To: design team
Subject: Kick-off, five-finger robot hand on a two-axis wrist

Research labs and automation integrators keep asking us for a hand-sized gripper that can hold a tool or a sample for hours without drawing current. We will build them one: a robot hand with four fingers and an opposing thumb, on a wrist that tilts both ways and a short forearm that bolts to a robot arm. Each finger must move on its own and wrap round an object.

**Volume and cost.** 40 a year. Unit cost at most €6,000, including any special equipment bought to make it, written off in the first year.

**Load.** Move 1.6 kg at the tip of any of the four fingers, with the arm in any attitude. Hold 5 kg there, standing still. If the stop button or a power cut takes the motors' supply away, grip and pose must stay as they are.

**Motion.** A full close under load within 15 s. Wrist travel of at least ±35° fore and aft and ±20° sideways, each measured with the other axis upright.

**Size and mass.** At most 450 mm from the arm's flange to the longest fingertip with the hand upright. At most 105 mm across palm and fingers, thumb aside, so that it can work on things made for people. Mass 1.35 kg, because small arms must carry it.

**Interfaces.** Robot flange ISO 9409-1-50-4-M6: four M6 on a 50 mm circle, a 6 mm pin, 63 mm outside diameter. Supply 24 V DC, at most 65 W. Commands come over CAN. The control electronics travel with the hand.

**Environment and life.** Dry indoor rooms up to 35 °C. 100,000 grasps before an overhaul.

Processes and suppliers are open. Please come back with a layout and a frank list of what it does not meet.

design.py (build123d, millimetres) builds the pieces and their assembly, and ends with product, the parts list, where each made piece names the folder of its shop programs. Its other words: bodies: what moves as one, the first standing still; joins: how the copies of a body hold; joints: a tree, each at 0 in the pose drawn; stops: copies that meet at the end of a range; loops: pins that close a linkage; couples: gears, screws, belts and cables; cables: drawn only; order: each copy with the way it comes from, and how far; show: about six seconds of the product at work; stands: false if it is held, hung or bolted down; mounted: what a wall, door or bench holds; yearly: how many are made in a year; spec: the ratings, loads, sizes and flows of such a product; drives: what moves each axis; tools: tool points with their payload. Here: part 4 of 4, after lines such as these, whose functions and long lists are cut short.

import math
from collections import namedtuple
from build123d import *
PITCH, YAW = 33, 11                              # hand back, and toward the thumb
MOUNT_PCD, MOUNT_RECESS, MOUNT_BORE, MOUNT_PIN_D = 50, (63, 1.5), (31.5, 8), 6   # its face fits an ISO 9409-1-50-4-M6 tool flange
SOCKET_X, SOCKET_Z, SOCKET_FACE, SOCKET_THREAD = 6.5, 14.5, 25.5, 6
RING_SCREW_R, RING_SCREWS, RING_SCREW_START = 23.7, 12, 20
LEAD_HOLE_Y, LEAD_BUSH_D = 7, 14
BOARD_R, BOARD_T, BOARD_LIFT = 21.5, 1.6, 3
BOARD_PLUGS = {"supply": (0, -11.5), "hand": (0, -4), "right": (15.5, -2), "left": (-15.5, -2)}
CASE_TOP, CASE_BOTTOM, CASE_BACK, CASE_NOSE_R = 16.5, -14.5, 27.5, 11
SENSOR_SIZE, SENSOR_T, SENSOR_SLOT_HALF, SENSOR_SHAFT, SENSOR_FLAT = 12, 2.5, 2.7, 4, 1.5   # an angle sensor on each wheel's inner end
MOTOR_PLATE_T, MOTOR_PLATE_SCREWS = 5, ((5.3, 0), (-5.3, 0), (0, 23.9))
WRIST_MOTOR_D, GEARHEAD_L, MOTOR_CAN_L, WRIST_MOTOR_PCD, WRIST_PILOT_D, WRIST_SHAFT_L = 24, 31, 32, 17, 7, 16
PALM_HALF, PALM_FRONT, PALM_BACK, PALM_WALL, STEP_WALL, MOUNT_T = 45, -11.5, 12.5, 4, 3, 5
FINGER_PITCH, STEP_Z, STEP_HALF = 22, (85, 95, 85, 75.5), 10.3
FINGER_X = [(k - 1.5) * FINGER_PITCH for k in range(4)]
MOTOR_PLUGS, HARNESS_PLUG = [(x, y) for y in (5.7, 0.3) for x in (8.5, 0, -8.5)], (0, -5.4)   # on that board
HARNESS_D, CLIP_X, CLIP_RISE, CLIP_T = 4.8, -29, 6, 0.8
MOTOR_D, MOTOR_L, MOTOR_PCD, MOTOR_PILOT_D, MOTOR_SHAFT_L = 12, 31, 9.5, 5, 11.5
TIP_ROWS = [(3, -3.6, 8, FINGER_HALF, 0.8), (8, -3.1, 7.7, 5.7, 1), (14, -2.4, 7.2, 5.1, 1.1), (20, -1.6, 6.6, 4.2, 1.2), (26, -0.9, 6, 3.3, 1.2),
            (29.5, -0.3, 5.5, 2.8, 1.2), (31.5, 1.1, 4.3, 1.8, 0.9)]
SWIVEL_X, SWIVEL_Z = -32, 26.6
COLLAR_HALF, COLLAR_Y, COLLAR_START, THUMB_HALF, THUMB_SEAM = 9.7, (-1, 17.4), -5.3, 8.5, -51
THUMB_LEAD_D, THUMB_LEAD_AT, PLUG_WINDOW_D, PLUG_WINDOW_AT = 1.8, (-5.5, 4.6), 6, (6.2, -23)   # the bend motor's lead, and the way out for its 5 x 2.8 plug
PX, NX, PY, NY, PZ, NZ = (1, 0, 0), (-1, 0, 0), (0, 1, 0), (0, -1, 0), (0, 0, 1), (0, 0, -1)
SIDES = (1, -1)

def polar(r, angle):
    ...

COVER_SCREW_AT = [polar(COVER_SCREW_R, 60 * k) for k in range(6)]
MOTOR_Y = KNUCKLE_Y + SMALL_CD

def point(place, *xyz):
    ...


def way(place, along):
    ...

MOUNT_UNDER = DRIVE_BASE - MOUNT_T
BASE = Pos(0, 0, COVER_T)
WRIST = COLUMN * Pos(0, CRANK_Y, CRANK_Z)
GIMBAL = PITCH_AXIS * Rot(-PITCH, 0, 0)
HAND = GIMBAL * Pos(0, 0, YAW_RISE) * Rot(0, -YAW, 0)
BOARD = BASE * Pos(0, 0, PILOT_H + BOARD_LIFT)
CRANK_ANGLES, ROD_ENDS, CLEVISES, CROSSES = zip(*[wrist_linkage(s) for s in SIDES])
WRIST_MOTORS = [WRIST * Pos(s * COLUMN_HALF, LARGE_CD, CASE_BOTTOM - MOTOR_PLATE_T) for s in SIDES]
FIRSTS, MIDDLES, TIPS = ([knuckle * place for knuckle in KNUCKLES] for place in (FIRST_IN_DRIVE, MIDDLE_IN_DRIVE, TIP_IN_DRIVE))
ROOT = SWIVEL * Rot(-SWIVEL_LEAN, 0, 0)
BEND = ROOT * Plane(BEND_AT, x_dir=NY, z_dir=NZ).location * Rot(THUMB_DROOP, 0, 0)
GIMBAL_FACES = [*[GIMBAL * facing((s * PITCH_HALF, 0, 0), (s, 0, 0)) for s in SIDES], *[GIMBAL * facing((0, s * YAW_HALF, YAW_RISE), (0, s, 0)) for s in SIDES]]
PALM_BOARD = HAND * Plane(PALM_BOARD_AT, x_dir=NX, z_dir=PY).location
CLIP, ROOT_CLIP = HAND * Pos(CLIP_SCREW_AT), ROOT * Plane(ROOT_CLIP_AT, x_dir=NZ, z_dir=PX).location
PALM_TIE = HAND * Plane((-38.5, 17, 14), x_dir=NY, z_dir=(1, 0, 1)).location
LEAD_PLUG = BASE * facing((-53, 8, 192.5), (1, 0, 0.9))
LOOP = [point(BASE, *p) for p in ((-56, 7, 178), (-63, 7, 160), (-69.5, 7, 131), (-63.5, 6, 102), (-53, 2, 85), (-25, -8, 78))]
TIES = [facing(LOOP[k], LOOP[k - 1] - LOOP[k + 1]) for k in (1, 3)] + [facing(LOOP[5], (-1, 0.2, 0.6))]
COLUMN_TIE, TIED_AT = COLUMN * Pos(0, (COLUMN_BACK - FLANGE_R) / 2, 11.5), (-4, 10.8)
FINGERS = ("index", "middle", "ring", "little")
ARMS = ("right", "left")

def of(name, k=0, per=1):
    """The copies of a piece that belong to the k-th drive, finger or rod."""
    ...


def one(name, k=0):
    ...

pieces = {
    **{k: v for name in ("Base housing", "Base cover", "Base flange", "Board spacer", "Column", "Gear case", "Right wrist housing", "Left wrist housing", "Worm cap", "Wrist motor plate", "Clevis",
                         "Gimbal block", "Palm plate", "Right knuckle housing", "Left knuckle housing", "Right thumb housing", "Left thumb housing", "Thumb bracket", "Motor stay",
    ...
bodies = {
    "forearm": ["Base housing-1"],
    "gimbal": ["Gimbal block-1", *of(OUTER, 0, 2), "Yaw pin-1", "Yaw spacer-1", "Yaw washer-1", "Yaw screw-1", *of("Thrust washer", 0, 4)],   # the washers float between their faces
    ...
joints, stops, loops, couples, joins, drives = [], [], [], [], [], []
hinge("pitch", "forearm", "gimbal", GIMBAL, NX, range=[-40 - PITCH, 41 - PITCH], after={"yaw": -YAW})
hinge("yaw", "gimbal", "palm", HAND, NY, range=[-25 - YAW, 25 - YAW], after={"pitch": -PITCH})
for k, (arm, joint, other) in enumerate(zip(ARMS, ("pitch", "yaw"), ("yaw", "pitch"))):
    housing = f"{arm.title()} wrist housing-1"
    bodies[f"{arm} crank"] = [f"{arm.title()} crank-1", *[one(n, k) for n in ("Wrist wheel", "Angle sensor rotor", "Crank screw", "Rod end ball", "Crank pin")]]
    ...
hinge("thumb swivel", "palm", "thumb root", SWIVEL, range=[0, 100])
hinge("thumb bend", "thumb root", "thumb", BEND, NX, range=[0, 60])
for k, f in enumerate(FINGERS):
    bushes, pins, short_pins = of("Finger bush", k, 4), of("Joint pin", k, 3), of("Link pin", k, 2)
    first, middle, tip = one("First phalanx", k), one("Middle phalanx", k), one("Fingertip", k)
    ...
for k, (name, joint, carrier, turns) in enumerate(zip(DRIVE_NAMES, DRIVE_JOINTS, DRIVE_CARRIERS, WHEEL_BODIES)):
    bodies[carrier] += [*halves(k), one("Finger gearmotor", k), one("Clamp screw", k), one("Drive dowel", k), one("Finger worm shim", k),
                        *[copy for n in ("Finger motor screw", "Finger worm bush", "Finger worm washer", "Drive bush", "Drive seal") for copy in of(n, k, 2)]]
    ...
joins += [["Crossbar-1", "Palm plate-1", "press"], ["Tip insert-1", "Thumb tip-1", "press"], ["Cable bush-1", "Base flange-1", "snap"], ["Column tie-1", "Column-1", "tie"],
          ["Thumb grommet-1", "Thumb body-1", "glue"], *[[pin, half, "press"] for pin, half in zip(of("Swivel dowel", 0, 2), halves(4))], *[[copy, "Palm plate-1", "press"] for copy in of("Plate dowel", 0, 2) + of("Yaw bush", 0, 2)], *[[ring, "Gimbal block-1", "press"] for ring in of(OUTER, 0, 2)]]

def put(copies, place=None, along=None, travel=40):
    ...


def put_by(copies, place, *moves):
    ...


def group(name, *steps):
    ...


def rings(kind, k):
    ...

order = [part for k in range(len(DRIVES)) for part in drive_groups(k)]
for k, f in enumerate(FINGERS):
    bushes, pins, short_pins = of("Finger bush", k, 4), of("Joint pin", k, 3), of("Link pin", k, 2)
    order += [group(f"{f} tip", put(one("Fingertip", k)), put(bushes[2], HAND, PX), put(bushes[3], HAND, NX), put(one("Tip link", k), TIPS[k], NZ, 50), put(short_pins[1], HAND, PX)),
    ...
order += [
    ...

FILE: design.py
    group("cover", put("Base cover-1"), put(of("Board spacer", 0, 3), BASE, PZ), put("Control board-1", BASE, PZ), put(of("Board screw", 0, 3), BASE, PZ)),
    group("gimbal", put("Gimbal block-1"), put(rings("Wrist", 0), GIMBAL, PX), put("Pitch spacer-1", GIMBAL, NX), put(rings("Wrist", 1), GIMBAL, NX),
          *[put(one(n, k), GIMBAL_FACES[k], PZ) for n, count in (("Bearing shim", 2), ("Thrust washer", 4)) for k in range(count)]),
    *[group(f"{arm} rod", put(one("Clevis", k)), put(one("Cross", k), CLEVISES[k], PZ),
            *[move for i, s in enumerate(SIDES) for move in (put(rings("Clevis", 2 * k + i), CLEVISES[k], (0, s, 0)), put(one("Trunnion screw", 2 * k + i), CLEVISES[k], (0, s, 0)),
                                                             put(of("Keeper screw", 2 * k + i, 2), CLEVISES[k], (0, s, 0)))],
            put([one("Rod end", k), one("Rod end ball", k)], CLEVISES[k], NZ)) for k, arm in enumerate(ARMS)],
    put("Base housing-1"), put(["Supply socket-1", "Bus socket-1"], BASE, PY), put("Base ring-1", BASE, PZ), put(of("Ring screw", 0, RING_SCREWS), BASE, PZ),
    put("Base hub-1", BASE, PZ), put("Base flange-1", BASE, PZ), put("Cable bush-1", BASE, PZ), put(of("Flange screw", 0, 4), BASE, PZ),
    put("Column-1", BASE, PZ), put(of("Column screw", 0, 2) + of("Foot screw", 0, 2), BASE, NZ, 60),
    put("@gearbox", BASE, PY, 60), *[put(of("Housing screw", k, 4)[:2], BASE, (s, 0, 0)) for k, s in enumerate(SIDES)],
    put("@gimbal", BASE, PZ), put("Pitch shaft-1", BASE, PX, 60), *[put(one(n, k), BASE, (s, 0, 0)) for k, s in enumerate(SIDES) for n in ("Pitch washer", "Pitch screw")],
    put("@hand", HAND, PZ, 90), put("Yaw pin-1", HAND, NY), put("Yaw spacer-1", HAND, PY), put("Yaw washer-1", HAND, PY), put("Yaw screw-1", HAND, PY),
    *[move for k, s in enumerate(SIDES) for move in (put(f"@{ARMS[k]} rod", HAND, (s, 0, 0)), put(one("Crossbar screw", k), HAND, (s, 0, 0)), put(one("Crank pin", k), BASE, (s, 0, 0)))],
    put("Lead plug-1", BASE, NY, 20), {"put": [*of("Harness tie", 0, len(TIES) + 1), "Column tie-1"], "in_place": "tied"},
    # On an arm, the cover is first bolted on by the user's four M6 screws, which drop in through the board's notches
    put("@cover", BASE, NZ),   # last, once all leads hang out of the base and are plugged in; the driver comes down beside the forearm
    *[put_by(of("Cover screw", k), BASE, (0, 0, 30), (3 * x, 3 * y, 0)) for k, (x, y) in enumerate(COVER_SCREW_AT)],
]


# ---------------------------------------------------------------- wiring
def loom(d, colours, spread, route):
    """Wires of diameter d, laid on a circle round a route of (body, point) or (body, point, direction)."""
    wires, side = [[] for _ in colours], Vector(0.3, 1, 0.1)
    for k, (body, at, *given) in enumerate(route):
        heading = Vector(given[0] if given else (route[k + 1][1] - at).normalized() + (at - route[k - 1][1]).normalized()).normalized()
        side = (side - heading * side.dot(heading)).normalized()
        for i, wire in enumerate(wires):
            u, v = polar(spread, 360 * i / len(colours))
            wire.append([body, list(at + side * u + heading.cross(side) * v), list(heading)])
    return [{"d": d, "finish": f"{colour} plastic", "through": wire} for colour, wire in zip(colours, wires)]


def run(body, place, *points):
    """Points of a route on one body; six numbers give the direction too."""
    return [(body, point(place, *p[:3]), *([way(place, p[3:])] if p[3:] else [])) for p in points]


def to_board(plug, beside=0):
    x, y = BOARD_PLUGS[plug]
    return run("forearm", BOARD, (x, y + beside, 11, *NZ), (x, y + beside, BOARD_T, *NZ))


def to_palm_board(at, high=6):
    return run("palm", PALM_BOARD, (*at, BOARD_T + high, *NZ), (*at, BOARD_T, *NZ))


def over_to_plug(k):
    """Over the top edge of the palm board and into the k-th motor's plug."""
    x, y = MOTOR_PLUGS[k]
    return [*run("palm", PALM_BOARD, (x, 12.5, 5 + k // 3 * 2.5), (x, y + 3, 10 + k // 3 * 2.5, *NY)), *to_palm_board((x, y), 5 + k // 3 * 2.5)]


# Supply: 24 V, 4 A from the bench through the four-pole socket and the fuse; its other two poles are the loop of the stop button. CAN and its ground have the three-pole socket.
# Motor rail: 24 V, 2.6 A peak, fed through the stop button, which thus cuts all eight drives; the worms then hold the pose.
# Hand rail: 12 V, 4 A from the control board's converter on the motor rail. Logic rail: 3.3 V, 0.2 A, ahead of the stop button.
# Two wrist motors, 0.7 A peak each, drivers inside: five wires each (24 V, return through a shunt, speed, direction, pulses) from J3 and J4.
# Two angle sensors on the logic rail: three wires each (3.3 V, wiper, ground) in the same plugs. They give both crank angles at power-up and through a stop.
# Six finger and thumb motors, drivers and encoders inside: four wires each (12 V, ground, RS-485 A and B) to a plug of its own on the palm board,
# which the six-wire harness (12 V and ground doubled) feeds from J2. Each draws 0.26 A rated and 0.35 A peak: the rail bears all six at peak.
# Their counts are stored, as nothing turns without current; each is zeroed by opening it gently to its stop.
# There are no brakes and no fan.
# The harness is held by the palm's clip and the column's tie. The plug hangs just under the clip and goes with the hand; the free loop below it is drawn with the forearm
# The leads in the base are cut 40 mm longer than drawn, so that they are plugged in with the cover held under the housing
BUS, TEAL = ("red", "black", "yellow", "blue"), "#1f8a8a"
OUT_OF_PALM = [*run("palm", PALM_BOARD, (*HARNESS_PLUG, BOARD_T, *PZ), (*HARNESS_PLUG, 7, *PZ), (6.5, HARNESS_PLUG[1], 13.5, *PX)),
               *run("palm", CLIP, (0, HARNESS_D / 2 + CLIP_T, CLIP_RISE, *NX)), *run("palm", PALM_TIE, (0, 0, 0, *NZ))]
DOWN_THE_ARM = [("forearm", LOOP[0]), ("forearm", LOOP[1], way(TIES[0], NZ)), ("forearm", LOOP[2]), ("forearm", LOOP[3], way(TIES[1], NZ)), ("forearm", LOOP[4]),
                ("forearm", LOOP[5], way(TIES[2], NZ)), *run("forearm", BASE, (-12, -6.8, 69)), *run("forearm", COLUMN_TIE, (*TIED_AT, 0, 0.1, 0.2, -1)),
                *run("forearm", BASE, (-2, -1, 53.3, 0.3, 1, -0.2), (0, LEAD_HOLE_Y - 2.8, 49, 0, 0.1, -1), (0, LEAD_HOLE_Y - 2.8, 38, *NZ)), *to_board("hand")]
cables = loom(1.5, ("yellow", "black", "orange", "yellow", "red", "black"), 1.55, OUT_OF_PALM + DOWN_THE_ARM)
for wire, pole in zip(cables[4:], (0.9, -0.9)):   # one pair of 12 V and ground passes the two-pole plug
    upper, lower = (["forearm", list(point(LEAD_PLUG, 0, pole, z)), list(way(LEAD_PLUG, NZ))] for z in (5.5, -5.5))
    cables.append({"d": wire["d"], "finish": f"{TEAL if pole > 0 else 'black'} plastic", "through": [*wire["through"][:len(OUT_OF_PALM)], upper]})
    wire["through"][:len(OUT_OF_PALM) + 1] = [lower]
# Where each lead leaves its motor, and its way to the board; then the motor's plug
FINGER_LEADS = [((0, 4, *NZ), [(-25, 11, 41)], 0), ((1, 4, *NZ), [(-8, 9, 46)], 1), ((-1.5, 3.5, *NZ), [(7, 9, 43)], 2), ((-3, -3, -1, 0, -1), [(21, 1, 39), (11, 5, 39)], 5)]
FINGER_COLOURS = (BUS, ("red", "blue", "yellow", "purple"), ("red", "black", "white", "purple"), ("red", TEAL, "yellow", "white"))
for x, z, ((dx, dy, *leaves), lead, plug), colours in zip(FINGER_X, STEP_Z, FINGER_LEADS, FINGER_COLOURS):
    cables += loom(0.8, colours, 1, [*run("palm", HAND, (x + dx, MOTOR_Y + dy, z - MOUNT_T - MOTOR_L, *leaves), *lead), *over_to_plug(plug)])
for rise, colours in ((35, ("red", "blue")), (41, (TEAL, "yellow"))):
    cables += loom(0.8, colours, 0.7, [*run("palm", HAND, (5, 0, SWIVEL_Z + 5.2, -1, -0.4, 0.7), (-7, -1, rise), (-12, 6, 37)), *over_to_plug(4)])
# The thumb's lead passes near each axis, and crosses the swivel fork inside the opening of the palm
cables += loom(0.7, ("red", "orange", "yellow", "black"), 0.52,
               [*run("thumb", BEND, (*THUMB_LEAD_AT, MOUNT_UNDER - MOTOR_L + 1, *PZ), (*THUMB_LEAD_AT, PLUG_WINDOW_AT[1] - 3.5, *PZ), (-THUMB_HALF - 0.3, *PLUG_WINDOW_AT, -1, 0.1, 0.2),
                     (-13, 4, -14), (-13.2, 0.5, -2)),
                *run("thumb root", ROOT_CLIP, *[(x, THUMB_LEAD_D / 2 + 0.1 + CLIP_T, CLIP_RISE, *PX) for x in (-2.5, 2.5)]),
                *run("thumb root", ROOT, (9.2, 11.5, 7.5), (9.3, 7.3, 2), (12.5, 5.5, -2)), *run("palm", HAND, (-28, -4, 46), (-20, -3, 44), (-17, 7, 38)), *over_to_plug(3)])
for s, arm in zip(SIDES, ARMS):
    cables += loom(0.9, ("red", "black", "blue", "white", "yellow"), 0.9,
                   [*run("forearm", WRIST_MOTORS[ARMS.index(arm)], (-s * 9.6, 0, -GEARHEAD_L - MOTOR_CAN_L, *NZ)), *run("forearm", BASE, (s * 2.9, LEAD_HOLE_Y + 1.6, 38, *NZ), (s * 9, 3, 26)), *to_board(arm, s * 1.9)])
    cables += loom(0.7, ("red", "white", "black"), 0.42,
                   [*run("forearm", WRIST, (s * 1.1, 0, -SENSOR_SIZE / 2, *NZ), (s * 1.1, 0, CASE_BOTTOM - MOTOR_PLATE_T - 5, *NZ)),
                    *run("forearm", BASE, (s * 1.1, -1, 75, *NZ), (s * 1.8, 1, 59), (s * 4, LEAD_HOLE_Y - 2.1, 49, *NZ), (s * 4, LEAD_HOLE_Y - 2.1, 38, *NZ), (s * 9, -2, 25)), *to_board(arm, -s * 3.1)])
for s, colours in ((-1, ("red", "black", "orange", "orange")), (1, ("white", "blue", "black"))):
    x, y = BOARD_PLUGS["supply"]
    cables += loom(1.2, colours, 0.9, [*run("forearm", BASE, (s * SOCKET_X, SOCKET_FACE - SOCKET_THREAD, SOCKET_Z, *NY), (s * SOCKET_X, 8, 19), (s * 5, -4, 23)),
                                       *run("forearm", BOARD, (x + s * 4.5, y, 12, *NZ), (x + s * 4.5, y, BOARD_T, *NZ))])

FINGER_PAD = list(point(TIPS[1], 0, TIP_ROWS[4][1], TIP_ROWS[4][0]))
product = {
    "name": "Worm-driven robot hand on a two-axis wrist",
    "yearly": 40,
    "pieces": pieces, "bodies": bodies, "joins": joins, "joints": joints, "stops": stops, "loops": loops, "couples": couples, "drives": drives, "cables": cables, "order": order,
    "tools": [{"on": "Fingertip-2", "at": FINGER_PAD, "payload_kg": 1.6}],
    "stands": False, "mounted": ["Base cover-1"],
    "show": [{"move": {"pitch": -PITCH, "yaw": -YAW}, "seconds": 1},
             {"move": {"thumb swivel": 75, **{f"{f} knuckle": 25 for f in FINGERS}}, "seconds": 1},
             {"move": {"thumb bend": 25, **{f"{f} knuckle": 55 for f in FINGERS}}, "seconds": 1},
             {"move": {"yaw": -20 - YAW}, "seconds": 0.7}, {"move": {"yaw": 20 - YAW}, "seconds": 1}, {"move": {"yaw": -YAW, "pitch": -25 - PITCH}, "seconds": 1},
             {"move": {"pitch": 0, "yaw": 0, "thumb swivel": 0, "thumb bend": 0, **{f"{f} knuckle": 0 for f in FINGERS}}, "seconds": 1.5}],
    "spec": {"grams": 1350, "volts": 24, "watts": 65, "mates": [["Base cover-1", f"PCD {MOUNT_PCD}"]],
             "loads": [{"on": "Fingertip-2", "newtons": 49, "at": FINGER_PAD, "way": list(way(TIPS[1], PY))}]},
}
